**Background**
Builders of machine tools and small robots need a ready-made motor for one axis. It drives a belt pulley, a coupling or a bolted-on gearbox. The product is a brushless AC servo motor with a built-in holding brake, tachometer and incremental encoder. The drive stands in a cabinet and is not part of the job.

**Goals**
- 3 N m continuous and 12 N m peak, at speeds up to 4,000 rpm, from a 300 V link. The drive gives 50 A for short bursts.
- Hold 4 N m without power. The brake supply is 24 V.
- Give the drive a speed signal of 1.5 V per 1,000 rpm, commutation signals and encoder signals.
- Carry 400 N of belt pull at the middle of the shaft end, including a pulley of up to 2 kg, and 150 N of inward thrust. Bearing life: 10,000 h at full speed.
- Warn the drive before the winding overheats.
- Let a fitter change the encoder without disturbing bearings or brake.

**Constraints**
- Mounting: pilot 95 j6, 3 mm high; four M10 bolts on a 165 mm circle, entered from behind; four M8 threads on a 115 mm circle.
- Shaft end: 14 k6 x 30 mm, with an M5 centre thread.
- The power cable has a size 22 MIL-DTL-5015 plug and must leave rearward, beside the body.
- At most 340 mm behind the mounting face and 155 mm square, connectors excepted. Connectors may reach 140 mm from the axis. At most 13 kg.
- IP65, in air up to 40 °C. Gearbox oil may stand at the shaft.
- 3,000 a year, as a mid-priced industrial product.
- The maker is an electric-motor works. Tooling must pay for itself at this volume, and assembly is by hand at benches with simple presses and fixtures.

---

**1. What the brief asks of the motor**

Continuous power is 3 N m x 419 rad/s = 1,257 W. The belt pull acts 15 mm in front of the mounting face. That overhang, not the motor's torque, sets the front bearing's load. The 300 V link and the 50 A limit bracket the torque constant.

**2. Ferrite magnets and a longer stack**

Rare-earth magnets with twice the gap field would save about 36 mm of stack. The brief allows 340 mm behind the face, and the ferrite motor needs 308 mm, so I don't pay for that saving.

- The stator has 18 slots, six poles and nine coils of 30 turns, which makes 90 turns a phase. The stack is 72 mm long.
- Torque constant: 2 x 90 x 0.31 T x 0.072 m x 0.075 m x 0.93 = 0.28 N m/A. So with cold magnets 3 N m takes 10.7 A and 12 N m takes 43 A. Ferrite loses about 0.2% of its field per kelvin, so at 90 °C they take 12.4 and 50 A. Full speed induces 0.28 x 419 = 117 V.
- Each turn is two 1.0 mm wires, so 10.7 A gives 6.8 A/mm².
- Magnets are 7 mm thick. At peak, two phases drive 2 x 30 x 43 = 2,580 A across two magnets and two gaps, 16 mm in all, or 161 kA/m. Their own working point adds about 68. The grade's coercivity is 310 at 20 °C, less in the cold; the buyer has yet to name the lowest temperature.

The stator's field alternates at 200 Hz, so its sheets are insulated 0.5 mm electrical steel. The rotor's field is steady, so plain 3 mm steel serves there.

**3. Holding and staggering the magnets**

One skewed magnet per pole would be a special part. I use two rows of plain arcs, staggered by 10°, half a slot pitch. Ribs on the rotor sheets stand 5° off symmetry with the keyway. Turning half of the sheets over gives the stagger from one die.

At 4,000 rpm a 39 g magnet pulls outward with 0.039 x 0.0335 x 419² = 229 N. Glass tape, 0.4 mm thick, carries it at about 16 MPa, of several hundred it can bear. Shrunk aluminium rings trap the tape's edges. The running clearance is 0.6 mm a side.

**4. A body that leaves the mounting bolts free**

A square tube 139 mm wide would cover the M10 bolts. A round tube of 139 mm would clear them but have no metal for the end screws, which lie at radius 71 mm. The housing is therefore an extrusion with four flat lands on a round core. The lands carry screws, plates and power outlet, and 24 grooves add cooling surface.

The stator is shrunk in with 0.2 mm of interference. In the widest H7 bore at 140 °C, 0.2 - 0.035 - 0.158 mm of extra aluminium growth leaves 0.007 mm of grip, before the sheets' own tolerance, which must still be set to suit.

**5. Shaft and bearings**

Bearing centres are 130 mm apart. The front one carries 400 x 166/130 = 511 N and the rear one 111 N.

- Front: a sealed 6004, the largest that fits inside its retainer's screws. It floats against a 150 N wave washer.
- Rear: a sealed 6203, held between the shield's lip and the brake body. It takes preload and thrust, 300 N.

Fixing the front bearing instead would let warm growth of the housing alter the brake's 0.3 mm gap. With both brake halves located from the rear bearing, it doesn't.

With dynamic ratings of about 9.5 kN, the rear bearing is the worse: 0.56 x 111 + 2 x 300 = 662 N gives (9,500/662)³ million turns, about 12,000 h.

The C45 shaft is weakest at the root of the 14 mm end. Bending of 6 N m and torque of 12 N m give 22 MPa each, or 45 MPa combined, before the notch factor. A 1 mm fillet keeps that factor below 2, so at most 90 MPa, against about 250 for C45 in fatigue.

**6. Brake and feedback behind the rear bearing**

A brake in front of the stator would widen the bearing span and be out of reach. Behind the rear bearing come, in order, brake, tachometer, commutation board and encoder. The part most likely to be changed is outermost.

- Brake: a bought permanent-magnet unit, 5 N m, released by 24 V. Its armature hangs on a flat spring and a keyed hub. A picked shim sets the gap.
- Tachometer: a six-pole ring in a wound stator gives 1.65 V per 1,000 rpm, which dividers, not in the model yet, are to bring to 1.5 V. The stator turns for timing.
- Commutation: three Hall latches 40° apart, 120 electrical degrees. Their board trims 5° each way.
- Encoder: a bought hollow-shaft unit on a spring arm, which gives with shaft run-out.

**7. Sealing, cables and earth**

Four spigots carry 2.5 mm O-rings in 2 mm of room, a squeeze of a fifth. Flat gaskets close from 1 to 0.8 mm. The FKM shaft seal opens outward, towards the gearbox oil.

A cast elbow turns the power socket rearward. It carries three phases, earth, brake and thermal switches; the phase pins are rated 46 A. The elbow stands on bare metal outside its recessed gasket, with serrated washers under its screws, and so is earthed. Tachometer and encoder have separate sockets of different shells, so their plugs can't be swapped.

Polyester slot insulation limits the winding to 130 °C. One 120 °C switch on each phase, all in series, warns the drive. At ±5 °C it opens by 125 °C, where a 130 °C switch could wait until 135 °C. At peak load the switches lag behind the copper.

**8. Making**

- Die cast in A380, then machined: front flange, rear shield, drum, encoder cover, end cap, elbow, tachometer carrier. Seven dies are a large share of the tooling cost. They ask for draft, even walls and about 0.5 mm of stock on machined faces.
- Extruded: housing in 6063-T6, slot liners in polyester.
- Stamped in progressive dies: stator, rotor and tachometer sheets.
- Turned: shaft, rotor end plates, wrap rings, brake hub, tachometer hub. Shaft seats are ground and the seal's track hardened.
- Laser cut: bearing retainer and plates. Die cut: wedges, phase barriers and three gaskets.
- Wound here: both windings and the rotor's glass tape. The Hall board is etched and soldered.
- Bought: bearings, seal, magnets, brake, encoder, sockets, keys, fasteners and O-rings.

**9. Assembly and service**

1. Bond the stator sheets, line, wind, wedge and varnish. Heat the housing to 160 °C and drop the stator in.
2. Fit bush, earth and elbow, and wire the power socket while the housing is open.
3. Stack the rotor on its shaft, tie it, glue and wrap the magnets, fit the rings and balance.
4. Lay the rear shield over the rotor and press the rear bearing on at the bench, with the shaft's shoulder on an anvil. It takes an estimated 2.7 kN, still to be tested, which in a closed motor standing on its flange would pass through the front bearing's balls. Add the brake.
5. Screw on the flange with its bearing. Guide rotor and shield in from the rear, with the front inner ring backed by a sleeve. Then fit the shaft seal.
6. Fit tachometer and board, time them against the winding's voltage, and lock them. Add drum, encoder, cover and cap.

To change the encoder, take off the cap, unplug the encoder, take off the cover, and release two arm screws and one set screw.

**10. Check against the brief**

| Target | Verdict |
|---|---|
| 3 N m to 4,000 rpm | 10.7 A and 117 V suit the link; winding estimated at 105 °C, to be recalculated for hot magnets and tested in 40 °C air |
| 12 N m within 50 A | Current met with cold magnets, 43 A, but 50 A at 90 °C: the rotor's temperature has to be worked out, and above that the stack must grow; whether 300 V can drive it at 4,000 rpm is to be tested |
| Hold 4 N m | 5 N m rated, but heat weakens the brake's magnet: its maker must state the hot torque, and below 4 N m a larger brake is needed |
| Feedback signals | Commutation and encoder signals provided; speed signal open until the dividers are drawn, its scale to be calibrated |
| Shaft loads, 10,000 h | Met for fatigue, 12,000 h; the grease's life at running heat is still to be calculated |
| Overheating warning | Missed at peak load, where the three switches lag: how long the drive may hold peak current has to be found by test, and no limit is set yet. In slow heating the 120 °C switches, at ±5 °C, open between 115 and 125 °C, above the estimated 105 °C and below the insulation's 130 °C. To be tested: that they stay closed at 3 N m and open before the hottest copper reaches 130 °C |
| Encoder change | Met |
| Mounting, shaft end, power plug | Met: pilot 95 x 3 mm, M10 holes on 165 mm, M8 on 115 mm, end 14 x 30 mm with M5, size 22 socket facing rearward |
| 340 mm long, 155 mm square | Met, 308 and 140 mm |
| Connectors within 140 mm | Met, 123.5 mm |
| 13 kg | Estimated at 11 to 11.5 kg, to be weighed |
| IP65, oil at the shaft | To be tested |
| Mid-range price, tooling payback | Not costed; unit cost and payback at 3,000 a year are needed before release |

Weak spots I accept:
- Changing the brake means removing the tachometer, then picking shims and timing again.
- Only 2 mm of metal separates the housing's end screws from its grooves.
- Liners have no lead-in, and some parts are located only by screws or varnish. That suits hand assembly, not robots.
- The round board has no parallel edges for conveyor rails.

design.py (build123d, millimetres) builds the pieces and their assembly, and ends with product, the parts list, where each made piece names the folder of its shop programs. Its other words: bodies: what moves as one, the first standing still; joins: how the copies of a body hold; joints: a tree, each at 0 in the pose drawn; cables: drawn only; order: each copy with the way it comes from, and how far; show: about six seconds of the product at work; stands: false if it is held, hung or bolted down; mounted: what a wall, door or bench holds; in_place: wound, tied or threaded where it sits; yearly: how many are made in a year; spec: the ratings, loads, sizes and flows of such a product; drives: what moves each axis; tools: tool points with their payload. Part 1 of 3:

FILE: design.py
"""Round pieces are built about Z, which runs from the flange face to the rear; Y is up, and angles count from X as seen from the rear.
Names ending in _Z are places along the motor. Profiles are (radius, z) corners in the piece, a third number being the corner's radius."""
from math import acos, atan2, copysign, cos, degrees, hypot, radians, sin, tan

from build123d import *


def polar(radius, angle):
    return radius * cos(radians(angle)), radius * sin(radians(angle))


def spaced(count, first=0):
    return [first + 360 * k / count for k in range(count)]


def circle_of(diameter, angles):
    return [polar(diameter / 2, angle) for angle in angles]


def square_of(pitch):
    return [(x * pitch / 2, y * pitch / 2) for x, y in ((1, 1), (-1, 1), (-1, -1), (1, -1))]


# ---------------------------------------------------------------- general sizes
STOCK = 0.5  # on cast faces that are machined
GATE_STOCK = 0.8  # on the face at the parting line, where the gate enters
DRAFT, CORE_DRAFT = 1.5, 3
LEAD = 0.5  # lead-in chamfers
PLAY = 0.1  # of a spigot in its register, on the diameter
PITCH = {2.5: 0.45, 3: 0.5, 4: 0.7, 5: 0.8, 6: 1, 8: 1.25, 16: 1}
TAP_DRILL = {2.5: 2.05, 3: 2.5, 4: 3.3, 5: 4.2, 6: 5, 8: 6.8, 16: 15}
CLEARANCE = {2.5: 2.9, 3: 3.4, 4: 4.5, 6: 6.6, 10: 11}
CAP_HEAD = {2.5: (4.5, 2), 3: (5.5, 2.5), 4: (7, 3), 6: (10, 5)}  # ISO 4762: head and key
DRILL_POINT, DRILL_PAST = 140, 2  # degrees; pitches past a blind thread
CORD, GROOVE_W, GROOVE_DEPTH, GROOVE_AT, SPIGOT_L = 2.5, 3.15, 2, 2, 7.5  # O-ring spigots
O_RING_LEAD, O_RING_STRETCH = (0.8, 2.2), 2  # a mouth at 20 degrees, wider than the ring; a ring's bore is so much under its groove
GASKET_T, GASKET_GAP = 1, 0.8  # free and squeezed

# ---------------------------------------------------------------- lengths of the shell
FLANGE_T, HOUSING_L, SHIELD_L, DRUM_L, COVER_L, CAP_L = 11, 136, 56, 39, 38, 27
HOUSING_Z = FLANGE_T
SHIELD_Z = HOUSING_Z + HOUSING_L
DRUM_Z = SHIELD_Z + SHIELD_L
COVER_Z = DRUM_Z + DRUM_L + GASKET_GAP
CAP_Z = COVER_Z + COVER_L

# ---------------------------------------------------------------- front flange: IEC 60072 pilot 95 j6, bolt circles 115 and 165
FLANGE_W, FLANGE_CORNER = 140, 10
AXIS_HEIGHT = FLANGE_W / 2
PILOT_R, PILOT_H = 47.5, 3
BOLT_CIRCLE, TAPPED_CIRCLE, SCREW_CIRCLE = 165, 115, 142
CORNER_HOLES = circle_of(BOLT_CIRCLE, spaced(4, 45))
GEARBOX_HOLES, GEARBOX_THREAD_L, GEARBOX_SINK_D = circle_of(TAPPED_CIRCLE, spaced(4, 45)), 11, 9
HOUSING_SCREWS = circle_of(SCREW_CIRCLE, (30, 150, 210, 330))
SPARE_BORES = circle_of(SCREW_CIRCLE, (60, 120, 240, 300))
FLANGE_CBORE_D, FLANGE_CBORE_DEPTH = 13, 6.5
POCKET_R, POCKET_TOP, POCKET_HALF, POCKET_FLARE, POCKET_DEPTH, POCKET_BLEND = 49, 65, 22, 22, 8, 1.5
RELIEF_TO, RELIEF_W, RELIEF_BOSS_R, RELIEF_FLOOR = 66, 28, 8.7, 4
RELIEF_PINS = circle_of(114, spaced(4, 35) + spaced(4, 55)) + circle_of(98, spaced(4, 45))
DISH_R, DISH_DEPTH, DISH_WALL = 44.3, 10, 4
HUB_TOP_R, HUB_FOOT_R = 20.5, 25
HUB_HOLES, HUB_HOLE_D, HUB_HOLE_FLOOR = circle_of(48, spaced(3, 60)), 3.2, 15
SEAL_R, SEAL_W, SEAL_Z = 17.5, 7, 2.5  # DIN 3760 20 x 35 x 7
FRONT_BEARING = (20, 27, 42, 12)  # 6004, the largest that fits inside the hub's holes: bore, inner ring, outside, width
REAR_BEARING = (17, 24.4, 40, 12)  # 6203
FRONT_BEARING_Z, REAR_BEARING_Z = 15, 145
FRONT_SEAT_R, REAR_SEAT_R = FRONT_BEARING[2] / 2, REAR_BEARING[2] / 2
WAVE_GAP, WAVE_T, WAVE_W, WAVE_PRESS = 2, 0.6, 3.5, 0.15  # three waves pressed from 3.5 high preload the bearings with 150 N
FRONT_SEAT_Z = FRONT_BEARING_Z - WAVE_GAP
FRONT_FLOAT, RETAINER, RETAINER_T, RETAINER_THREAD_L = 0.6, (18.5, 29), 2, 8  # the retainer's radii
FRONT_BOSS_END = FRONT_BEARING_Z + FRONT_BEARING[3] + FRONT_FLOAT

# ---------------------------------------------------------------- housing
HOUSING_HALF, LAND_HALF, VALLEY_FILLET = 69.5, 46, 6
FLUTE_FIRST, FLUTE_PITCH, FLUTE_W, FLUTE_DEPTH, FLUTES = 30.4, 6, 3.4, 3, 3
RAW_BORE_R, HEAD_ROOM_R, REGISTER_R, REAR_REGISTER_R, REGISTER_L = 59, 62, 64.5, 63, SPIGOT_L + 0.3
HOUSING_THREAD_L = 18
LEAD_HOLE_D, LEAD_HOLE_Z, BUSH_WALL, BUSH_COLLAR_R = 18, 127, 1, 9.7
EARTH_Z, EARTH_THREAD_L, EARTH_WASHER = 112.5, 6, (2.15, 4, 0.5)  # the washer's radii and thickness
PLATE_T, PLATE_CORNER = 0.5, 1
RATING_PLATE, RATING_PLATE_Z, RATING_PLATE_UP = (76, 41), 73, 5
TOP_PLATE, TOP_PLATE_Z = (60, 30), 57

# ---------------------------------------------------------------- stator
STACK_Z, STACK_L = 42, 72
SHEET_T = 0.5  # insulated electrical steel
STATOR_SHEETS = round(STACK_L / SHEET_T)
STACK_END = STACK_Z + STACK_L
STATOR_R, STATOR_BORE_R = 60, 38
SHRINK_FIT = 0.2  # the housing goes on at 160 C; in the widest H7 bore it grips to 140 C, above the winding's cut-out
STATOR_KEY = dict(w=4, h=4, length=45, z=STACK_Z + STACK_L / 2, floor=57.7, roof=61.9, play=0.2, angle=270)  # DIN 6885 A
SLOTS, POLES = 18, 6
SLOT_PITCH = 360 / SLOTS
SLOT_MOUTH, SLOT_IN, SLOT_OUT, SLOT_HALF, SLOT_CORNER, SLOT_TOE = 2.5, 39, 52, 3.9, 2, 0.8
LINER_T, LINER_OVER, WEDGE_W, WEDGE_T = 0.5, 2, 6.4, 0.5  # the wedge lies on the liner's lips, and laps each by nearly 2
LINER_L = STACK_L + 2 * LINER_OVER
HEAD_IN_R, HEAD_OUT_R, HEAD_W, HEAD_H, HEAD_NECK, HEAD_RISE, HEAD_CROSS, HEAD_BEND_R = 44.5, 53, 7, 13, 3, 6, 23, 5
HEAD_FROM = STACK_L / 2 + HEAD_NECK + HEAD_RISE
HEAD_PATH = [polar(HEAD_OUT_R, 0), polar(HEAD_OUT_R, HEAD_CROSS), polar(HEAD_IN_R, 360 / POLES - HEAD_CROSS), polar(HEAD_IN_R, 360 / POLES)]
HEAD_TURN = degrees(atan2(HEAD_PATH[2][1] - HEAD_PATH[1][1], HEAD_PATH[2][0] - HEAD_PATH[1][0])) - 90 - HEAD_CROSS / 2
BUNDLE_L = 12
BARRIER_LEGS, BARRIER_LAP, BARRIER_BEND_R = (20, 9), 1.5, HEAD_BEND_R - HEAD_W / 2  # it lines a head wherever the next phase passes
BARRIER_H, BARRIER_T = HEAD_H + BARRIER_LAP, 0.25
THERMAL_SWITCH = (6, 12, 3)

# ---------------------------------------------------------------- rotor
CORE_R, CORE_BORE, SHEET_BORE, KEY_PLAY = 30, 25, 25.04, 0.06
ROTOR_SHEET_T = 3  # the rotor's field is steady, so thick plain sheets do; they are picked to the stack's length within 0.25
ROTOR_SHEETS = round(STACK_L / ROTOR_SHEET_T)
MAGNET_T, MAGNET_ARC, MAGNETS_IN_ROW = 7, 54, 2
MAGNET_PITCH, MAGNET_GAP, MAGNET_R = STACK_L / MAGNETS_IN_ROW, 0.2, CORE_R + MAGNET_T
MAGNET_L = MAGNET_PITCH - MAGNET_GAP  # the tie screws clamp the sheets, never the ferrite
# Ribs place the magnets a quarter of a slot off the keyway. Half of the sheets lie turned over, which skews the poles evenly about the key
SKEW, RIB_W, RIB_H = SLOT_PITCH / 4, 3, 1.2
TIE_CIRCLE, LIGHTENING_D = 42, 9
TIE_HOLES, LIGHTENING_HOLES = circle_of(TIE_CIRCLE, spaced(3)), circle_of(TIE_CIRCLE, spaced(3, 60))
BALANCE_HOLES, BALANCE_SCREW = circle_of(56, spaced(6, 30)), (5, 6)  # in both end plates; the screws are picked and placed on the balancing machine, to G2.5
WRAP_T = 0.4
END_PLATE_L, END_PLATE_WEB, END_PLATE_RECESS_R = 8, 4, 32
RING_SEAT_R, RING_L, RING_FIT, RING_LAND = 36, 5, 0.09, 2.5
WRAP_BED = [(MAGNET_R, 1), (RING_SEAT_R - WRAP_T, 2.5), (RING_SEAT_R - WRAP_T, END_PLATE_L - RING_LAND - 1)]

# ---------------------------------------------------------------- brake
BRAKE_Z = REAR_BEARING_Z + REAR_BEARING[3]
BRAKE_R, BRAKE_L, BRAKE_BORE_R, BRAKE_FLANGE_R, BRAKE_FLANGE_T = 28, 27, 13, 37.5, 3
BRAKE_SCREWS = circle_of(66, spaced(4, 45))
BRAKE_COIL, BRAKE_MAGNET = (17, 24.5, 11, 25), (19, BRAKE_R, BRAKE_FLANGE_T, 7)  # radii, from and to
BRAKE_GAP, ARMATURE_T, BRAKE_SPRING_T = 0.3, 3.7, 0.5
BRAKE_HUB_BORE, BRAKE_SLEEVE_R, BRAKE_HUB_T = 15, 12, 4.5
# Radii and thickness. Shims are picked from 0.1 to 1: the one in front of the hub sets the gap, the one behind it takes up the end play
BRAKE_SHIM = (BRAKE_HUB_BORE / 2 + 0.05, 10.5, 0.5)
BRAKE_HUB_Z = BRAKE_Z + BRAKE_SHIM[2]
BRAKE_SLEEVE_L = BRAKE_L + BRAKE_GAP + ARMATURE_T + BRAKE_SPRING_T - BRAKE_SHIM[2]
BRAKE_HUB_L = BRAKE_SLEEVE_L + BRAKE_HUB_T
BRAKE_PORT_Z, BRAKE_PORT_R, BRAKE_WAYS = BRAKE_Z + 18, BRAKE_R - 0.5, 2
RIVETS, RIVET_D, RIVET_HOLE = circle_of(42, spaced(3, 60)), 3, 3.1

# ---------------------------------------------------------------- rear shield
SHIELD_PLATE_T, SHIELD_SEAT_H, SHIELD_SEAT_R = 6.5, 8, 5.8
SHIELD_STEP = 34.5
SHIELD_SKIN = [(65.8, SHIELD_PLATE_T), (65.4, SHIELD_STEP), (64.9, SHIELD_STEP), (64.4, SHIELD_L + STOCK)]
SHIELD_NECK_R, SHIELD_NECK_FROM = 65.4, 10
PAD_W, PAD_FROM, PAD_TO, PAD_R = 28, 19, 49, 65.7
BLANK_PAD_ANGLE, SOCKET_PAD_ANGLE = 113.5, 70
TACHO_SOCKET_AT, TACHO_SOCKET_HOLE = 32, 20  # the board's plug passes through it
TACHO_SHELL_R, TACHO_PINS = 8.5, [(0, 0), *circle_of(9, spaced(8))]  # neither signal plug fits the other's socket
TACHO_SOCKET_W, TACHO_SOCKET_T, TACHO_SOCKET_H, TACHO_SOCKET_PITCH = 26, 2, 16, 19
SOCKET_RIB_ANGLE, SOCKET_RIB_W, SOCKET_THREAD_L, SOCKET_WALL = 9, 5, 6, 10
SHIELD_BORE_R, SHIELD_LEDGE = 61, 44
SHIELD_WEB, SHIELD_WALL_R, SHIELD_SPIGOT_BORE_R = (5, 9), 60, REAR_REGISTER_R - 4
PRY_ANGLES, PRY_W, PRY_DEPTH = (30, 240), 8, 1  # notches for levering the drum off
REAR_SEAT_FLOOR, BRAKE_FACE = REAR_BEARING_Z - SHIELD_Z, BRAKE_Z - SHIELD_Z
REAR_LIP_R, REAR_LIP_T = 17, 3
WINDOW_R, WINDOW_D = 49, 12
GROMMET_BORE, GROMMET_D, GROMMET_LIP = 9, 15, 1.2
BOSS_CIRCLE, BOSS_D, BOSS_THREAD_L = 104, 7.2, 11
DRUM_SCREW_ANGLES, CARRIER_SCREW_ANGLES = spaced(4, 45), [15, 165, 270]
DRUM_SCREWS, CARRIER_SCREWS = circle_of(BOSS_CIRCLE, DRUM_SCREW_ANGLES), circle_of(BOSS_CIRCLE, CARRIER_SCREW_ANGLES)

# ---------------------------------------------------------------- tachometer and Hall board
CARRIER_Z = SHIELD_Z + SHIELD_LEDGE
CARRIER_T, CARRIER_L, CARRIER_LEDGE, CARRIER_BORE_R = 4, 20, 14, 35
POST_CIRCLE, POST_D, CLAMP_CIRCLE, CLAMP_POST_D, POST_THREAD_L, FEEDBACK_R = 84, 7, 86, 9, 8, 51
CLAMP_ANGLES, SPACER_ANGLES = spaced(3, SOCKET_PAD_ANGLE + 30), spaced(3, SOCKET_PAD_ANGLE + 60)
CLAMPS, SPACERS = circle_of(CLAMP_CIRCLE, CLAMP_ANGLES), circle_of(POST_CIRCLE, SPACER_ANGLES)
TACHO_Z = CARRIER_Z + CARRIER_LEDGE
TACHO_SHEETS = 16
TACHO_L = TACHO_SHEETS * SHEET_T
TACHO_R, TACHO_PLAY, TACHO_BORE_R = 38, 0.15, 21
TACHO_SLOT_W, TACHO_SLOT_IN, TACHO_SLOT_OUT, TACHO_MOUTH = 4.4, 24.5, 29, 1.4
TACHO_HEAD = (22, 32, 4)  # radii and height
CLAMP_TOE, CLAMP_HEEL, CLAMP_W, CLAMP_T = 7.5, (2.2, 4.5), 8, 2.5  # from the screw: the toe bears on the stack, the heel on the post
CLAMP_FOOT = CARRIER_LEDGE + TACHO_L - CARRIER_L
TACHO_HUB_Z, TACHO_HUB_L, TACHO_HUB_BORE, TACHO_SET_SCREW_AT = 202, 28, 12, 16
TACHO_RING, TACHO_RING_AT = (16, 20.5, 10), 2  # radii and length
HALL_RING, HALL_RING_AT = (11, 15, 8), 20
# Each ring has a notch under the middle of a north pole. A pin holds it in line with the set screw, and so with the shaft's key and the rotor's poles
INDEX_PIN, INDEX_HOLE, INDEX_AT, INDEX_OUT = (2, 6), 1.98, 1.5, 2
GLUE_LINE = 0.05
SPACER_L, SPACER_STUD = 10, 6
BOARD_Z = CARRIER_Z + CARRIER_L + SPACER_L
BOARD_R, BOARD_BORE_R, BOARD_FLAT, BOARD_T, BOARD_HOLE = 46.5, 16, 36, 1.6, 3.2
BOARD_SLOT_ANGLES, BOARD_TRIM = [angle - SOCKET_PAD_ANGLE for angle in SPACER_ANGLES], 5  # the board turns so far each way to time the commutation
BOARD_NOTCH_ANGLES, BOARD_NOTCH_W = [angle - SOCKET_PAD_ANGLE for angle in CLAMP_ANGLES], 12  # a driver reaches the clamps through them
HALL_R, HALL_ANGLES = 18, [200, 240, 280]  # 120 electrical degrees apart, each half-way between two slots: they switch as the poles pass a slot
FEEDBACK_HEADER, WINDING_HEADER = (9, 0), (4, 120)  # JST PH: ways, angle on the board
HEADER_DEPTH, HEADER_H, PLUG_OUT = 7.6, 4.8, 2

# ---------------------------------------------------------------- drum, encoder, cover and cap
DRUM_RIM_R, DRUM_RIM_T, DRUM_R, DRUM_END_R = 64, 3.5, 61.4, 60.8
DRUM_BORE_R, DRUM_WALL_AT, DRUM_HOLE_R, DRUM_BOSS_FROM = 57, 34, 31, 25
DRUM_CBORE_D, DRUM_CBORE_DEPTH = 8, 4.5
COVER_PILOT_R, DRUM_RECESS, COVER_THREAD_L = 45, 2, 9.5
COVER_PILOT_L = DRUM_RECESS + GASKET_GAP  # it bottoms, and so sets the gasket's squeeze
COVER_ANGLE = 138  # of the signal socket
COVER_SCREW_ANGLES = spaced(4, -30)  # on the cover
COVER_HOLES = circle_of(BOSS_CIRCLE, COVER_SCREW_ANGLES)
COVER_SCREWS = circle_of(BOSS_CIRCLE, [COVER_ANGLE + angle for angle in COVER_SCREW_ANGLES])
ARM_Z, ARM_RISE, ARM_GAP = DRUM_Z + DRUM_L - DRUM_RECESS, 5, 1.5  # the spring stands clear of the drum's floor and of the encoder
ENCODER_Z = ARM_Z + ARM_RISE + ARM_GAP
ENCODER_R, ENCODER_L, ENCODER_BORE, ENCODER_SLEEVE_R, ENCODER_COLLAR_R, ENCODER_SET_SCREW_AT = 29, 25, 10, 7.5, 10, 29.5
ENCODER_PORT_R, ENCODER_WAYS = 18, 8
ARM_T, ARM_W, ARM_RING, ARM_LEG_R, ARM_SPAN, ARM_BOSS_FROM = 0.3, 10, (12, 19), 31.5, 72, 30
ENCODER_PAD_R, ENCODER_PAD = 29.5, (6, 12)  # where the spring's rear legs are fixed to the case
ARM_SCREWS = circle_of(ARM_SPAN, spaced(2))
COVER_RIM_R, COVER_RIM_T, COVER_R, COVER_END_R, COVER_WALL = 60.4, 3, 45.6, 45, 3.5
GUSSETS, GUSSET_R, GUSSET_T = 12, 55, 1.6
CAP_SEAT_R, CAP_SEAT_L, CAP_ROOM_R, CAP_BOSS_L, CAP_THREAD_L = 31, 8, 27.3, 11, 7.5
CAP_SCREW_CIRCLE, CAP_SCREW_ANGLES = 77, spaced(4, 45)
CAP_SCREWS = circle_of(CAP_SCREW_CIRCLE, CAP_SCREW_ANGLES)
CAP_JACKS = circle_of(CAP_SCREW_CIRCLE, spaced(2, 90))  # threads in which two of its screws push the cap off
CAP_RIM_R, CAP_RIM_T, CAP_DOME_R, CAP_WALL = 45, 4, 31.5, 3
CAP_BOSS_TOP, CAP_BOSS_HALF, SIGNAL_SOCKET_AT = 40, 12, 15.5
CAP_RELIEF_CIRCLE, CAP_RELIEF_ANGLE = 70, 20
SIGNAL_THREAD, SIGNAL_THREAD_L = 16, 11  # M16 x 1
SIGNAL_SHELL_R, SIGNAL_WALL, SIGNAL_BASE_R, SIGNAL_BASE_H, SIGNAL_H, SIGNAL_STUB = 10.2, 1, 11.3, 4, 21, 8
SIGNAL_COLLAR_R, SIGNAL_COLLAR_H, SIGNAL_NECK_L, SIGNAL_RIM_L, INSERT_R, PIN_L, SOCKET_DEPTH = 12, 3.5, 1.5, 1.5, 6, 5.5, 9
SIGNAL_PINS, INSERT_LIP, INSERT_SUNK = [*circle_of(12, spaced(9, 20)), *circle_of(4.6, spaced(3))], 0.6, 2
SIGNAL_GASKET, COVER_GASKET = (SIGNAL_THREAD / 2 + 0.1, SIGNAL_BASE_R), (COVER_PILOT_R + 0.2, COVER_RIM_R - 0.4)  # radii

# ---------------------------------------------------------------- power elbow and socket
ELBOW_Z, ELBOW_HALF, ELBOW_AXIS, ELBOW_NOTCH, ELBOW_EDGE, ELBOW_DRAFT = 122.5, 17.5, 33.5, 11.5, 1.8, 1
FOOT_W, FOOT_T, FOOT_PITCH, ELBOW_CORNER, SEAT_DRAFT = 40, 6, 33, 3.5, 0.6
FOOT_SEAT, FOOT_SEAT_D = 5, 7  # bare spot faces for the serrated washers
SCREW_LEAN = 10  # the foot's rear screws lean outward, so that a straight driver passes the hood
MOUTH_W, MOUTH_FROM, MOUTH_TO, MOUTH_EDGE = 41, 20.5, 27.5, 1
POWER_FLANGE_W, MOUTH_PITCH, POWER_BARREL_D, POWER_BARREL_L = 40.6, 31.75, 31.75, 8  # MIL-DTL-5015, shell 22
ELBOW_ROOM, ELBOW_ROOM_CORNER, ELBOW_ROOF, ELBOW_BORE, ELBOW_CORED = 29, 10.5, 3, 32.25, 31.5
FOOT_GASKET_W, FOOT_GASKET_PLAY = 3.5, 0.2  # it lies in a recess, and the foot round it on the housing's bare land
FOOT_THREAD_L, MOUTH_THREAD_L, ELBOW_STOCK, BOND_WASHER = 5.5, 4.7, 0.8, (1.6, 3, 0.4)
POWER_FLANGE_T, POWER_L, POWER_R, POWER_BORE_R, POWER_THREAD_PITCH = 3, 19.5, 17.45, 15, 25.4 / 18  # 1 3/8-18 UNEF
POWER_CONTACTS, POWER_PIN_D, POWER_CUP_L, POWER_INSERT_R = circle_of(17, spaced(4, 90)), 3.6, POWER_BARREL_L + 2, 14  # size 8: earth and phases
AUX_CONTACTS, AUX_PIN_D = circle_of(21, spaced(4, 45)), 1.6  # size 16: brake and thermal switches
LUG_T, LUG_REACH, LUG_H, LUG_BARREL_R = 0.8, 7, 8, 2.5

# ---------------------------------------------------------------- shaft: end to DIN 748, 14 k6 x 30, with a DIN 332 M5 centre
SHAFT_END_D, SHAFT_END_L, SHAFT_THREAD, SHAFT_THREAD_L, SHAFT_CENTRE_D = 14, 30, 5, 12.5, 8.5
SHAFT_END_FILLET = 1
TAIL_CENTRE_D = 4.5
SEAL_TRACK_D = 19.9  # within the seal's 20 h11; the bearing slips over it, and is centred by it
BEARING_FIT, SLIP_FIT = 0.012, 0.02
SHAFT_STEPS = [  # diameter and where it ends
    (SHAFT_END_D, 0),
    (SEAL_TRACK_D, FRONT_BEARING_Z - 1),
    (FRONT_BEARING[0] + BEARING_FIT, FRONT_BEARING_Z + FRONT_BEARING[3]),
    (25, 32),
    (29, STACK_Z - END_PLATE_WEB),
    (CORE_BORE - SLIP_FIT, STACK_END + 9),
    (22, REAR_BEARING_Z),
    (REAR_BEARING[0] + BEARING_FIT, BRAKE_Z - LEAD),
    (BRAKE_HUB_BORE - SLIP_FIT, TACHO_HUB_Z),
    (TACHO_HUB_BORE - SLIP_FIT, ENCODER_Z - 2),
    (ENCODER_BORE - SLIP_FIT, ENCODER_Z + 34),
]
ROTOR_KEY = dict(w=8, h=7, length=70, z=STACK_Z + STACK_L / 2, floor=8.5, roof=15.8)  # DIN 6885 A
BRAKE_KEY = dict(w=5, h=5, length=20, z=BRAKE_Z + 20, floor=4.5, roof=9.8)  # DIN 6885 A
ROTOR_CLIP = dict(groove=23.9, w=1.3, t=1.2, rim=3, z=STACK_END + END_PLATE_WEB + 0.3)  # DIN 471 25, clear of the longest stack
BRAKE_CLIP = dict(groove=14.3, w=1.1, t=1, rim=2.2, z=BRAKE_HUB_Z + BRAKE_HUB_L + BRAKE_SHIM[2])  # DIN 471 15
FLAT_L = 6
FLATS = [(TACHO_HUB_BORE / 2 - 0.6, TACHO_HUB_Z + TACHO_SET_SCREW_AT), (ENCODER_BORE / 2 - 0.6, ENCODER_Z + ENCODER_SET_SCREW_AT)]
SET_SCREW = (4, 6)


# ---------------------------------------------------------------- turned contours, each from its free end
def spigot(register_r, root, way, rim_r, length=SPIGOT_L):
    """A spigot with its lead-in, and the joint face out to rim_r."""
    r, tip = register_r - PLAY / 2, root + way * length
    return [(r - LEAD, tip), (r, tip - way * LEAD), (r, root), (rim_r, root)]


def seat(r, mouth, floor, inner_r, lead=(LEAD, LEAD)):
    """A bore with its lead-in (wider by, long), and the shoulder in to inner_r."""
    return [(r + lead[0], mouth), (r, mouth + copysign(lead[1], floor - mouth)), (r, floor), (inner_r, floor)]


def through_bore(diameter, length):
    r = diameter / 2
    return [(r + LEAD, 0), (r, LEAD), (r, length - LEAD), (r + LEAD, length)]


SEAL_LEAD = (LEAD, 1.2)
FLANGE_SWING = 97
FLANGE_PILOT = [(PILOT_R - LEAD, -PILOT_H), (PILOT_R, LEAD - PILOT_H), (PILOT_R, 0), (FLANGE_SWING, 0)]
FLANGE_SPIGOT = spigot(REGISTER_R, FLANGE_T, 1, FLANGE_SWING)
FLANGE_SEAL_SEAT = seat(SEAL_R, SEAL_Z, SEAL_Z + SEAL_W, 14, SEAL_LEAD)
FLANGE_BEARING_SEAT = seat(FRONT_SEAT_R, FRONT_BOSS_END, FRONT_SEAT_Z, 14)
HOUSING_FRONT_BORE = seat(REGISTER_R, 0, REGISTER_L, RAW_BORE_R - 1, O_RING_LEAD)
HOUSING_REAR_BORE = [*seat(REAR_REGISTER_R, HOUSING_L, HOUSING_L - REGISTER_L, HEAD_ROOM_R, O_RING_LEAD), (HEAD_ROOM_R, STACK_END - HOUSING_Z + 3),
                     (STATOR_R, STACK_END - HOUSING_Z), (STATOR_R, STACK_Z - HOUSING_Z), (RAW_BORE_R - 1, STACK_Z - HOUSING_Z)]
SHIELD_SPIGOT = spigot(REAR_REGISTER_R, 0, -1, 85)
SHIELD_REGISTER = seat(SHIELD_BORE_R, SHIELD_L, SHIELD_LEDGE, 46, O_RING_LEAD)
SHIELD_BEARING_SEAT = seat(REAR_SEAT_R, BRAKE_FACE, REAR_SEAT_FLOOR, REAR_LIP_R - 1)
CARRIER_R = SHIELD_BORE_R - PLAY / 2
CARRIER_RIM = [(CARRIER_R - LEAD, 0), (CARRIER_R, LEAD), (CARRIER_R, CARRIER_T + 1), (CARRIER_R + 2, CARRIER_T + 1)]
CARRIER_SEAT = seat(TACHO_R, CARRIER_L, CARRIER_LEDGE, CARRIER_BORE_R - 1)
DRUM_SPIGOT = spigot(SHIELD_BORE_R, 0, -1, DRUM_RIM_R + 1)
DRUM_REGISTER = seat(COVER_PILOT_R, DRUM_L, DRUM_L - DRUM_RECESS, DRUM_HOLE_R - 1)
COVER_SPIGOT = spigot(COVER_PILOT_R, 0, -1, COVER_RIM_R + 1, COVER_PILOT_L)
COVER_REGISTER = seat(CAP_SEAT_R, COVER_L, COVER_L - CAP_SEAT_L - 1, CAP_SEAT_R - 1.5, O_RING_LEAD)
CAP_SPIGOT = spigot(CAP_SEAT_R, 0, -1, CAP_RIM_R + 1)
END_PLATE_RIM = [(RING_SEAT_R - 0.3, END_PLATE_L), (RING_SEAT_R + RING_FIT / 2, END_PLATE_L - LEAD), (RING_SEAT_R + RING_FIT / 2, END_PLATE_L - RING_LAND),
                 *WRAP_BED[::-1], (MAGNET_R, 0)]
END_PLATE_BORE = [*seat(END_PLATE_RECESS_R, END_PLATE_L, END_PLATE_WEB, CORE_BORE / 2 + LEAD), *through_bore(CORE_BORE, END_PLATE_WEB)[-2::-1]]
RING_BORE = [(RING_SEAT_R + 0.3, 0), (RING_SEAT_R, LEAD), (RING_SEAT_R, RING_L)]
BRAKE_HUB_SKIN = [(BRAKE_SLEEVE_R - LEAD, 0), (BRAKE_SLEEVE_R, LEAD), (BRAKE_SLEEVE_R, BRAKE_SLEEVE_L), (BRAKE_R - LEAD, BRAKE_SLEEVE_L),
                  (BRAKE_R, BRAKE_SLEEVE_L + LEAD), (BRAKE_R, BRAKE_HUB_L)]
TACHO_HUB_STEPS = [(TACHO_RING[0] + 1.3, TACHO_RING_AT), (TACHO_RING[0] - GLUE_LINE, TACHO_RING_AT + TACHO_RING[2]),
                   (HALL_RING[0] + 1.5, HALL_RING_AT), (HALL_RING[0] - GLUE_LINE, TACHO_HUB_L)]


def stepped(start, steps, lead=LEAD):
    """The skin of a stepped shaft from (radius, end) pairs, every outer edge chamfered."""
    corners, radii = [], [0, *(r for r, _ in steps), 0]
    for k, (r, end) in enumerate(steps):
        corners += [(max(r - lead, radii[k]), start), (r, start + lead)] if r > radii[k] else [(r, start)]
        corners += [(r, end - lead), (r - lead, end)] if r > radii[k + 2] else [(r, end)]
        start = end
    return list(dict.fromkeys(corners))


def shaft_skin(steps, lead=LEAD):
    """From (diameter, end) pairs, with a fillet where the shaft end meets its shoulder."""
    tip, chamfer_end, root, *rest = stepped(-SHAFT_END_L, [(d / 2, end) for d, end in steps], lead)
    return [tip, chamfer_end, (*root, SHAFT_END_FILLET), *rest]


SHAFT_SKIN = shaft_skin(SHAFT_STEPS)
TACHO_HUB_SKIN = stepped(0, TACHO_HUB_STEPS)


# ---------------------------------------------------------------- shared features
def rounded(corners, plane=Plane.XY):
    """A polygon; a third number rounds that corner."""
    with BuildSketch(plane) as sketch:
        with BuildLine():
            Polyline(*[corner[:2] for corner in corners], close=True)
        make_face()
        for x, y, radius in (corner for corner in corners if len(corner) == 3):
            fillet(sketch.vertices().sort_by_distance((x, y, 0))[0], radius)
    return sketch.sketch


def turned(corners, mode=Mode.ADD):
    revolve(rounded(corners, Plane.XZ), Axis.Z, mode=mode)


def band(inner_r, outer_r, start, end, mode=Mode.ADD):
    turned([(inner_r, start), (outer_r, start), (outer_r, end), (inner_r, end)], mode)


def turn_outside(contour):
    """Faces the free end and takes off what lies outside the contour."""
    tip, (rim_r, root) = contour[0][1], contour[-1]
    beyond = tip + (2 if tip > root else -2)
    turned([(0, tip), *contour, (rim_r, beyond), (0, beyond)], Mode.SUBTRACT)


def turn_inside(contour):
    turned([(0, contour[0][1]), *contour, (0, contour[-1][1])], Mode.SUBTRACT)


def level(z):
    return Plane.XY.offset(z)


def radial(angle, r, z):
    """The plane that looks outward at this angle; its x runs along the axis."""
    return Plane(origin=(*polar(r, angle), z), x_dir=(0, 0, 1), z_dir=(*polar(1, angle), 0))


def on_face(plane, spots, under=False):
    """Places on a plane, looking up from it or down."""
    return [plane.location * Location((x, y, 0), (180 * under, 0, 0)) for x, y in spots]


def drilled(places, diameter, depth):
    with Locations(*places):
        Cylinder(diameter / 2, depth, align=(Align.CENTER, Align.CENTER, Align.MAX), mode=Mode.SUBTRACT)


def point_length(diameter):
    return diameter / 2 / tan(radians(DRILL_POINT / 2))


def tapped(places, size, depth):
    """Blind threads, with the tap drill's hole beyond them."""
    core_r, floor = TAP_DRILL[size] / 2, depth + DRILL_PAST * PITCH[size]
    with BuildPart(mode=Mode.PRIVATE) as hole:
        turned([(0, 0), (size / 2, 0), (size / 2, -depth), (core_r, -depth), (core_r, -floor), (0, -floor - point_length(2 * core_r))])
    with Locations(*places):
        add(hole.part, mode=Mode.SUBTRACT)


def cones(spots, diameter, tip, root, draft=CORE_DRAFT, mode=Mode.ADD):
    """Round bosses or core pins, which widen from tip to root."""
    radii = (diameter / 2, diameter / 2 + abs(root - tip) * tan(radians(draft)))
    with Locations(*[(x, y, (tip + root) / 2) for x, y in spots]):
        Cone(*(radii if root > tip else radii[::-1]), abs(root - tip), mode=mode)


def wall_bosses(angles, r, wall_r, diameter, tip, root):
    """Screw bosses that run out into the wall."""
    with BuildPart(mode=Mode.PRIVATE) as boss:
        for z in (tip, root):
            half = diameter / 2 + abs(z - tip) * tan(radians(1))
            with BuildSketch(level(z)):
                with BuildLine():
                    Polyline((r, -half), (wall_r, -half), (wall_r, half), (r, half))
                    ThreePointArc((r, half), (r - half, 0), (r, -half))
                make_face()
        loft(ruled=True)
    add([boss.part.rotate(Axis.Z, angle) for angle in angles])


def gussets(angles, inner_r, foot_r, top_r, foot, top, thickness):
    with BuildPart(mode=Mode.PRIVATE) as rib:
        ends = ((foot, foot_r, thickness / 2 + abs(top - foot) * tan(radians(1))), (top, top_r, thickness / 2))
        loft([rounded([(inner_r, -half), (r, -half), (r, half), (inner_r, half)], level(z)) for z, r, half in ends], ruled=True)
    add([rib.part.rotate(Axis.Z, angle) for angle in angles])


def groove_of(register_r, root, way):
    """An O-ring's groove on a spigot: floor radius, from and to."""
    return register_r - GROOVE_DEPTH, *sorted((root + way * GROOVE_AT, root + way * (GROOVE_AT + GROOVE_W)))


FLANGE_GROOVE, SHIELD_GROOVE = groove_of(REGISTER_R, FLANGE_T, 1), groove_of(REAR_REGISTER_R, 0, -1)
DRUM_GROOVE, CAP_GROOVE = groove_of(SHIELD_BORE_R, 0, -1), groove_of(CAP_SEAT_R, 0, -1)


def grooved(floor_r, start, end):
    band(floor_r, floor_r + 3, start, end, Mode.SUBTRACT)


def plate(sketch, thickness):
    with BuildPart() as piece:
        extrude(sketch, thickness, dir=(0, 0, 1))
    return piece.part


def ring(inner_r, outer_r, length):
    with BuildPart() as piece:
        band(inner_r, outer_r, 0, length)
    return piece.part


def oblong(length, width, corner):
    with BuildSketch() as sketch:
        RectangleRounded(length, width, corner)
    return sketch.sketch


# ---------------------------------------------------------------- front flange
def pocket_outline():
    flare = 35 * tan(radians(POCKET_FLARE))
    with BuildSketch(level(-GATE_STOCK)) as pocket:
        Polygon((POCKET_TOP, -POCKET_HALF), (POCKET_TOP, POCKET_HALF), (POCKET_TOP - 35, POCKET_HALF + flare), (POCKET_TOP - 35, -POCKET_HALF - flare), align=None)
        Circle(POCKET_R, mode=Mode.SUBTRACT)
        fillet(pocket.vertices().group_by(Axis.X)[0], 2.2)
        fillet(pocket.vertices().group_by(Axis.X)[-1], 3.5)
    return pocket.sketch


def flange_cores():
    """The pockets and pins that the die forms in the face."""
    with BuildPart() as pocket:
        extrude(pocket_outline(), POCKET_DEPTH + GATE_STOCK, taper=4)
        fillet(pocket.edges().group_by(Axis.Z)[-1], POCKET_BLEND)
    with BuildPart() as cores:
        with PolarLocations(0, 4):
            add(pocket.part)
        cones(HUB_HOLES, HUB_HOLE_D, HUB_HOLE_FLOOR, SEAL_Z)
        cones(GEARBOX_HOLES, TAP_DRILL[8] - 1.6, GEARBOX_THREAD_L + 2, -GATE_STOCK, 2)
        cones(HOUSING_SCREWS + SPARE_BORES, FLANGE_CBORE_D - 1.3, FLANGE_CBORE_DEPTH - STOCK, -GATE_STOCK)
    return cores.part


def relief_outline():
    # Cores a corner out from behind, between the spigot, the rim and the bosses
    with BuildSketch() as relief:
        with Locations((RELIEF_TO, RELIEF_TO)):
            Rectangle(RELIEF_W, RELIEF_W, align=Align.MAX)
        Circle(REGISTER_R + 1.5, mode=Mode.SUBTRACT)
        with Locations(CORNER_HOLES[0], HOUSING_SCREWS[0], SPARE_BORES[0], (RELIEF_TO, RELIEF_TO)):
            Circle(RELIEF_BOSS_R, mode=Mode.SUBTRACT)
        fillet(relief.vertices(), 1.2)
    return relief.sketch


def flange_casting():
    rear, boss_r, web = FLANGE_T + STOCK, FRONT_SEAT_R + 6.5, DISH_DEPTH + DISH_WALL
    seal_floor, tip = SEAL_Z + SEAL_W - STOCK, FLANGE_T + SPIGOT_L + STOCK
    with BuildPart() as casting:
        with BuildSketch(level(-GATE_STOCK)):
            RectangleRounded(FLANGE_W, FLANGE_W, FLANGE_CORNER)
        extrude(amount=rear + GATE_STOCK, taper=DRAFT)
        band(0, DISH_R + 1, -GATE_STOCK, rear, Mode.SUBTRACT)
        # Pilot ring, dish and seal hub
        turned([(PILOT_R + 0.7, -GATE_STOCK), (PILOT_R + STOCK, -PILOT_H - STOCK), (DISH_R, -PILOT_H - STOCK), (DISH_R - 1.3, DISH_DEPTH, 3),
                (HUB_FOOT_R, DISH_DEPTH, 3), (HUB_TOP_R, SEAL_Z, 2), (SEAL_R - 0.4, SEAL_Z), (SEAL_R - 0.8, seal_floor), (15, seal_floor),
                (15.3, FRONT_SEAT_Z + STOCK), (FRONT_SEAT_R - 1, FRONT_SEAT_Z + STOCK), (FRONT_SEAT_R - 0.3, FRONT_BOSS_END),
                (boss_r, FRONT_BOSS_END, 1), (boss_r + 0.7, web, 1.5), (DISH_R + 1, web, 2), (PILOT_R + 0.7, rear)])
        # Spigot, bosses that close the tapped holes, and ribs
        turned([(REGISTER_R - 5, rear), (REGISTER_R - 4.5, tip), (REGISTER_R + STOCK, tip), (REGISTER_R + 0.8, rear)])
        cones(GEARBOX_HOLES, 12, tip - 1.5, rear - 1)
        gussets(spaced(6, 30), boss_r - 1, 42, boss_r + 1, web - 1, FRONT_BOSS_END - 3, 2.5)
        add(flange_cores(), mode=Mode.SUBTRACT)
        relief = extrude(relief_outline(), rear - RELIEF_FLOOR, taper=CORE_DRAFT, mode=Mode.PRIVATE)
        with PolarLocations(0, 4):
            add(level(rear).reverse() * relief, mode=Mode.SUBTRACT)
        cones(RELIEF_PINS, 3, RELIEF_FLOOR, web, mode=Mode.SUBTRACT)
        cones(CORNER_HOLES, CLEARANCE[10] - 2, -GATE_STOCK, rear, mode=Mode.SUBTRACT)
    return casting.part


def make_front_flange():
    with BuildPart() as flange:
        add(flange_casting())
        turn_outside(FLANGE_PILOT)
        turned([(REGISTER_R - 6, FLANGE_T + SPIGOT_L), *FLANGE_SPIGOT, (FLANGE_SWING, FRONT_BOSS_END), (REGISTER_R - 6, FRONT_BOSS_END)], Mode.SUBTRACT)
        grooved(*FLANGE_GROOVE)
        turn_inside(FLANGE_SEAL_SEAT)
        turn_inside(FLANGE_BEARING_SEAT)
        drilled(on_face(level(FLANGE_T), CORNER_HOLES), CLEARANCE[10], FLANGE_T)
        drilled(on_face(level(FLANGE_T), HOUSING_SCREWS + SPARE_BORES), CLEARANCE[6], FLANGE_T)
        drilled(on_face(level(0), HOUSING_SCREWS + SPARE_BORES, under=True), FLANGE_CBORE_D, FLANGE_CBORE_DEPTH)
        tapped(on_face(level(0), GEARBOX_HOLES, under=True), 8, GEARBOX_THREAD_L)
        cones(GEARBOX_HOLES, TAP_DRILL[8], (GEARBOX_SINK_D - TAP_DRILL[8]) / 2, 0, 45, Mode.SUBTRACT)
        tapped(on_face(level(FRONT_BOSS_END), HUB_HOLES), 3, RETAINER_THREAD_L)
    return flange.part


def make_bearing_retainer():
    with BuildPart() as retainer:
        band(*RETAINER, 0, RETAINER_T)
        drilled(on_face(level(RETAINER_T), HUB_HOLES), CLEARANCE[3], RETAINER_T)
    return retainer.part


def make_shaft_seal():
    shaft_r = SEAL_TRACK_D / 2
    with BuildPart() as seal:
        turned([(SEAL_R, 0), (SEAL_R, SEAL_W - LEAD), (SEAL_R - LEAD, SEAL_W), (shaft_r + 0.8, SEAL_W), (shaft_r + 0.8, 4), (shaft_r - 0.1, 2),
                (shaft_r + 0.7, 1), (shaft_r + 2.2, 1, 0.5), (shaft_r + 2.2, SEAL_W - 1.8, 0.8), (SEAL_R - 1.5, SEAL_W - 1.8, 0.8), (SEAL_R - 1.3, 0)])
    return seal.part


def make_wave_washer():
    swing = (WAVE_GAP - WAVE_T) / 2 + WAVE_PRESS
    rims = [Edge.make_spline([(*polar(r, a), swing * cos(radians(3 * a)) - WAVE_T / 2) for a in spaced(24)], periodic=True) for r in (FRONT_SEAT_R - 0.5 - WAVE_W, FRONT_SEAT_R - 0.5)]
    with BuildPart() as washer:
        add(Solid.extrude(Face.make_surface_from_curves(*rims), (0, 0, WAVE_T)))
    return washer.part


def make_inner_ring(bore, shoulder, outside, width):
    with BuildPart() as inner:
        band(bore / 2, shoulder / 2, 0, width)
        chamfer(inner.edges().filter_by(GeomType.CIRCLE).group_by(SortBy.RADIUS)[0], LEAD)
    return inner.part


def make_outer_ring(bore, shoulder, outside, width):
    with BuildPart() as outer:
        band(shoulder / 2 + 0.3, outside / 2, 0, width)
        chamfer(outer.edges().filter_by(GeomType.CIRCLE).group_by(SortBy.RADIUS)[-1], LEAD)
    return outer.part


# ---------------------------------------------------------------- housing
def cross_outline(corner):
    """Four flat lands on a round core, which leaves the corners free for the mounting bolts."""
    valley = (HOUSING_HALF**2 - LAND_HALF**2) ** 0.5
    with BuildLine() as quarter:
        Polyline((valley, -LAND_HALF), (HOUSING_HALF, -LAND_HALF), (HOUSING_HALF, LAND_HALF), (valley, LAND_HALF))
        ThreePointArc((valley, LAND_HALF), polar(HOUSING_HALF, 45), (LAND_HALF, valley))
    with BuildSketch() as cross:
        make_face([edge.rotate(Axis.Z, angle) for angle in spaced(4) for edge in quarter.edges()])
        valleys, tips = cross.vertices().group_by(lambda v: round(hypot(v.X, v.Y)))
        fillet(valleys, VALLEY_FILLET)
        fillet(cross.vertices().sort_by(lambda v: hypot(v.X, v.Y))[-len(tips):], corner)
    return cross.sketch


def stator_keyway():
    """Half in the sheets and half in the extrusion's bore, lying on X."""
    floor, roof, half = STATOR_KEY["floor"] - GLUE_LINE, STATOR_KEY["roof"], (STATOR_KEY["w"] + STATOR_KEY["play"]) / 2
    return [(floor, -half, 0.2), (roof, -half, 0.5), (roof, half, 0.5), (floor, half, 0.2)]


def housing_section():
    with BuildSketch() as section:
        add(cross_outline(0.6))
        with PolarLocations(HOUSING_HALF, 4):
            with Locations(*[(0, side * (FLUTE_FIRST + k * FLUTE_PITCH)) for side in (1, -1) for k in range(FLUTES)]):
                RectangleRounded(2 * FLUTE_DEPTH, FLUTE_W, 0.8, mode=Mode.SUBTRACT)
        lips = [v for v in section.vertices() if max(abs(v.X), abs(v.Y)) > HOUSING_HALF - 0.01 and min(abs(v.X), abs(v.Y)) < LAND_HALF - 1]
        fillet(lips, 0.4)
        Circle(RAW_BORE_R, mode=Mode.SUBTRACT)
        add(rounded(stator_keyway()), rotation=STATOR_KEY["angle"], mode=Mode.SUBTRACT)
    return section.sketch


# The elbow's place on the housing, and its screws' seats in the elbow: the rear pair first
ELBOW_LAND = Plane(origin=(0, HOUSING_HALF, ELBOW_Z - HOUSING_Z), x_dir=(-1, 0, 0), z_dir=(0, 1, 0)).location
FOOT_SEATS = [Pos(x, y, FOOT_SEAT) * Rot(0, copysign(SCREW_LEAN, x) * (y > 0), 0) for x, y in square_of(FOOT_PITCH)]


def make_housing():
    with BuildPart() as housing:
        extrude(housing_section(), HOUSING_L)
        turn_inside(HOUSING_FRONT_BORE)
        turn_inside(HOUSING_REAR_BORE)
        tapped(on_face(level(0), HOUSING_SCREWS, under=True) + on_face(level(HOUSING_L), HOUSING_SCREWS), 6, HOUSING_THREAD_L)
        tapped([ELBOW_LAND * place for place in FOOT_SEATS], 3, FOOT_SEAT + FOOT_THREAD_L)
        drilled([radial(90, HOUSING_HALF, LEAD_HOLE_Z - HOUSING_Z)], LEAD_HOLE_D, 12)
        tapped([radial(90, HOUSING_HALF, EARTH_Z - HOUSING_Z)], 4, EARTH_THREAD_L)
    return housing.part

def make_lead_bush():
    r = LEAD_HOLE_D / 2
    with BuildPart() as bush:
        band(r - BUSH_WALL, r - GLUE_LINE, HEAD_ROOM_R - HOUSING_HALF - 1, 0)
        band(r - BUSH_WALL, BUSH_COLLAR_R, 0, BUSH_WALL)
        chamfer(bush.edges().group_by(Axis.Z)[0], 0.3)
    return bush.part


def make_rating_plate():
    return plate(oblong(*RATING_PLATE, PLATE_CORNER), PLATE_T)


def make_top_plate():
    return plate(oblong(*TOP_PLATE, PLATE_CORNER), PLATE_T)


# ---------------------------------------------------------------- stator
def slot_corners(inset, start, toe):
    """A slot between parallel teeth, from start outward, with its walls moved in by inset; toe rounds the inner corners."""
    lean, end = radians(SLOT_PITCH / 2), SLOT_OUT - inset
    near, far = (SLOT_HALF + (x - SLOT_IN) * tan(lean) - inset / cos(lean) for x in (start, end))
    return [(start, -near, toe), (end, -far, SLOT_CORNER - inset), (end, far, SLOT_CORNER - inset), (start, near, toe)]


def slot_punch():
    mouth, inside = SLOT_MOUTH / 2, STATOR_BORE_R - 1
    return [(inside, -mouth, 0.3), (SLOT_IN, -mouth, 0.3), *slot_corners(0, SLOT_IN, SLOT_TOE), (SLOT_IN, mouth, 0.3), (inside, mouth, 0.3)]


def make_stator_sheet():
    with BuildPart() as sheet:
        with BuildSketch():
            Circle(STATOR_R + SHRINK_FIT / 2)
            Circle(STATOR_BORE_R, mode=Mode.SUBTRACT)
            with PolarLocations(0, SLOTS):
                add(rounded(slot_punch()), mode=Mode.SUBTRACT)
            add(rounded(stator_keyway()), rotation=STATOR_KEY["angle"], mode=Mode.SUBTRACT)
        extrude(amount=SHEET_T)
    return sheet.part


def liner_section():
    """It lines the whole slot, with a lip over each tooth's tip. It is pinched to go in, and springs out against the walls."""
    with BuildSketch() as section:
        add(rounded(slot_corners(0, SLOT_IN, SLOT_TOE)))
        add(rounded(slot_corners(LINER_T, SLOT_IN + LINER_T, SLOT_TOE - LINER_T)), mode=Mode.SUBTRACT)
        with Locations((SLOT_IN, 0)):
            Rectangle(4 * LINER_T, SLOT_MOUTH, mode=Mode.SUBTRACT)
    return section.sketch


def make_slot_liner():
    return plate(liner_section(), LINER_L)


def make_slot_wedge():
    return plate(oblong(LINER_L, WEDGE_W, PLATE_CORNER), WEDGE_T)


def make_phase_barrier():
    """A strip with one fold, whose outer corner is the origin."""
    (run, leg), inner = BARRIER_LEGS, (-BARRIER_T * tan(radians(HEAD_TURN / 2)), BARRIER_T)
    tip, back = Vector(polar(leg, HEAD_TURN)), Vector(polar(BARRIER_T, HEAD_TURN + 90))
    return plate(rounded([(-run, 0), (0, 0, BARRIER_BEND_R), (tip.X, tip.Y), (tip.X + back.X, tip.Y + back.Y), (*inner, BARRIER_BEND_R - BARRIER_T), (-run, BARRIER_T)]), BARRIER_H)


def make_stator_coil():
    """Thirty turns over three slots. Each head starts in the outer layer and crosses to the inner one, under the next coil."""
    span = 360 / POLES
    side = slot_corners(LINER_T, SLOT_IN + LINER_T + WEDGE_T, 1)
    neck, half = STACK_L / 2 + HEAD_NECK, HEAD_W / 2 - 0.4
    with BuildPart() as coil:
        for angle, r, way in ((0, HEAD_OUT_R, 1), (span, HEAD_IN_R, -1)):
            slot = Plane.XY.rotated((0, 0, angle))
            head = Plane(origin=(*polar(r, angle), HEAD_FROM - BARRIER_LAP), x_dir=polar(1, angle + way * HEAD_CROSS / 2), z_dir=(0, 0, 1))
            low, high = sorted((-way * half, way * (BUNDLE_L - half)))
            bundle = [(-half, low, 2.5), (half, low, 2.5), (half, high, 2.5), (-half, high, 2.5)]
            extrude(rounded(side, slot), neck)
            loft([rounded(side, slot.offset(neck)), rounded(bundle, head)], ruled=True)
            extrude(rounded(bundle, head), BARRIER_LAP, dir=(0, 0, 1))
        with BuildLine(mode=Mode.PRIVATE) as run:
            FilletPolyline(*HEAD_PATH, radius=HEAD_BEND_R)
        with BuildSketch(level(HEAD_FROM)):
            SlotArc(run.wire(), HEAD_W)
        extrude(amount=HEAD_H, dir=(0, 0, 1))
        fillet(coil.edges().group_by(Axis.Z)[-1], 2)
        mirror(about=Plane.XY)
    return coil.part


def make_thermal_switch():
    return plate(oblong(*THERMAL_SWITCH[:2], 1.5), THERMAL_SWITCH[2])


# ---------------------------------------------------------------- rotor
def make_shaft():
    with BuildPart() as shaft:
        turned([(0, -SHAFT_END_L), *SHAFT_SKIN, (0, SHAFT_SKIN[-1][1])])
        tapped(on_face(level(-SHAFT_END_L), [(0, 0)], under=True), SHAFT_THREAD, SHAFT_THREAD_L)
        for r, end, way in ((SHAFT_CENTRE_D / 2, -SHAFT_END_L, 1), (TAIL_CENTRE_D / 2, SHAFT_SKIN[-1][1], -1)):
            turned([(0, end), (r, end), (0, end + way * r / tan(radians(30)))], Mode.SUBTRACT)
        for clip in (ROTOR_CLIP, BRAKE_CLIP):
            grooved(clip["groove"] / 2, clip["z"], clip["z"] + clip["w"])
        for key in (ROTOR_KEY, BRAKE_KEY):
            with BuildSketch(radial(0, key["floor"], key["z"])):
                SlotOverall(key["length"], key["w"])
            extrude(amount=key["h"], mode=Mode.SUBTRACT)
        for r, z in FLATS:
            with BuildSketch(radial(0, r, z)):
                Rectangle(FLAT_L, 2 * r)
            extrude(amount=1, mode=Mode.SUBTRACT)
    return shaft.part


def make_key(key):
    with BuildPart() as piece:
        with BuildSketch():
            SlotOverall(key["length"], key["w"])
        extrude(amount=key["h"])
        chamfer(piece.edges().group_by(Axis.Z)[-1], 0.3)
    return piece.part


def make_retaining_ring(clip):
    r, rim = clip["groove"] / 2, clip["rim"]
    with BuildPart() as piece:
        with BuildSketch():
            with Locations((rim / 5, 0)):
                Circle(r + 0.8 * rim)
            with Locations((-r - 0.7 * rim, rim), (-r - 0.7 * rim, -rim)):
                Circle(0.75 * rim)
                Circle(rim / 3, mode=Mode.SUBTRACT)
            Circle(r, mode=Mode.SUBTRACT)
            with Locations((-r, 0)):
                Rectangle(4 * rim, 0.7 * rim, mode=Mode.SUBTRACT)
        extrude(amount=clip["t"])
    return piece.part


def keyway(key, play=0):
    half = (key["w"] + play) / 2
    return [(0, -half), (key["roof"], -half), (key["roof"], half), (0, half)]


def rotor_rim():
    """A round bed for each magnet, and a rib between each two."""
    r, half, run_out = CORE_R - GLUE_LINE, RIB_W / 2, 4
    root = (r - half * sin(radians(run_out))) / cos(radians(run_out))
    bed = polar(r / cos(radians(180 / POLES - run_out)), 180 / POLES)
    pole = [(root, -half, 0.3), (r + RIB_H, -half, 0.5), (r + RIB_H, half, 0.5), (root, half, 0.3), (*bed, r)]
    return [(*polar(hypot(x, y), degrees(atan2(y, x)) + angle), radius) for angle in spaced(POLES, 180 / POLES + SKEW) for x, y, radius in pole]


def make_rotor_sheet():
    with BuildPart() as sheet:
        with BuildSketch():
            add(rounded(rotor_rim()))
            Circle(SHEET_BORE / 2, mode=Mode.SUBTRACT)
            add(rounded(keyway(ROTOR_KEY, KEY_PLAY)), mode=Mode.SUBTRACT)
            with Locations(*TIE_HOLES):
                Circle(CLEARANCE[4] / 2, mode=Mode.SUBTRACT)
            with Locations(*LIGHTENING_HOLES):
                Circle(LIGHTENING_D / 2, mode=Mode.SUBTRACT)
        extrude(amount=ROTOR_SHEET_T)
    return sheet.part


def make_end_plate():
    with BuildPart() as end_plate:
        turned([*END_PLATE_RIM, *END_PLATE_BORE[::-1]])
        drilled(on_face(level(END_PLATE_WEB), TIE_HOLES), CLEARANCE[4], END_PLATE_WEB)
        drilled(on_face(level(END_PLATE_WEB), BALANCE_HOLES), BALANCE_SCREW[0], END_PLATE_WEB)
    return end_plate.part


def make_rotor_magnet():
    with BuildPart() as magnet:
        revolve(rounded([(CORE_R, 0), (MAGNET_R, 0), (MAGNET_R, MAGNET_L), (CORE_R, MAGNET_L)], Plane.XZ), Axis.Z, MAGNET_ARC)
        chamfer(magnet.edges().filter_by(Axis.Z), 0.4)
    return magnet.part


def make_rotor_wrap():
    bed = [*((r, -z) for r, z in WRAP_BED[::-1]), *((r, STACK_L + z) for r, z in WRAP_BED)]
    with BuildPart() as wrap:
        turned([*bed, *((r + WRAP_T, z) for r, z in bed[::-1])])
    return wrap.part


def make_wrap_ring():
    with BuildPart() as piece:
        turned([(MAGNET_R + WRAP_T, 0), *RING_BORE, (MAGNET_R + WRAP_T, RING_L)])
    return piece.part


# ---------------------------------------------------------------- rear shield
def pad(angle, rows):
    """A flat on the barrel, through (radius, z) rows."""
    halves = [PAD_W / 2 + (PAD_TO - z) * tan(radians(1)) for _, z in rows]
    planes = [level(z).rotated((0, 0, angle)) for _, z in rows]
    loft([rounded([(SHIELD_BORE_R, -h), (r, -h), (r, h), (SHIELD_BORE_R, h)], plane) for (r, _), h, plane in zip(rows, halves, planes)], ruled=True)
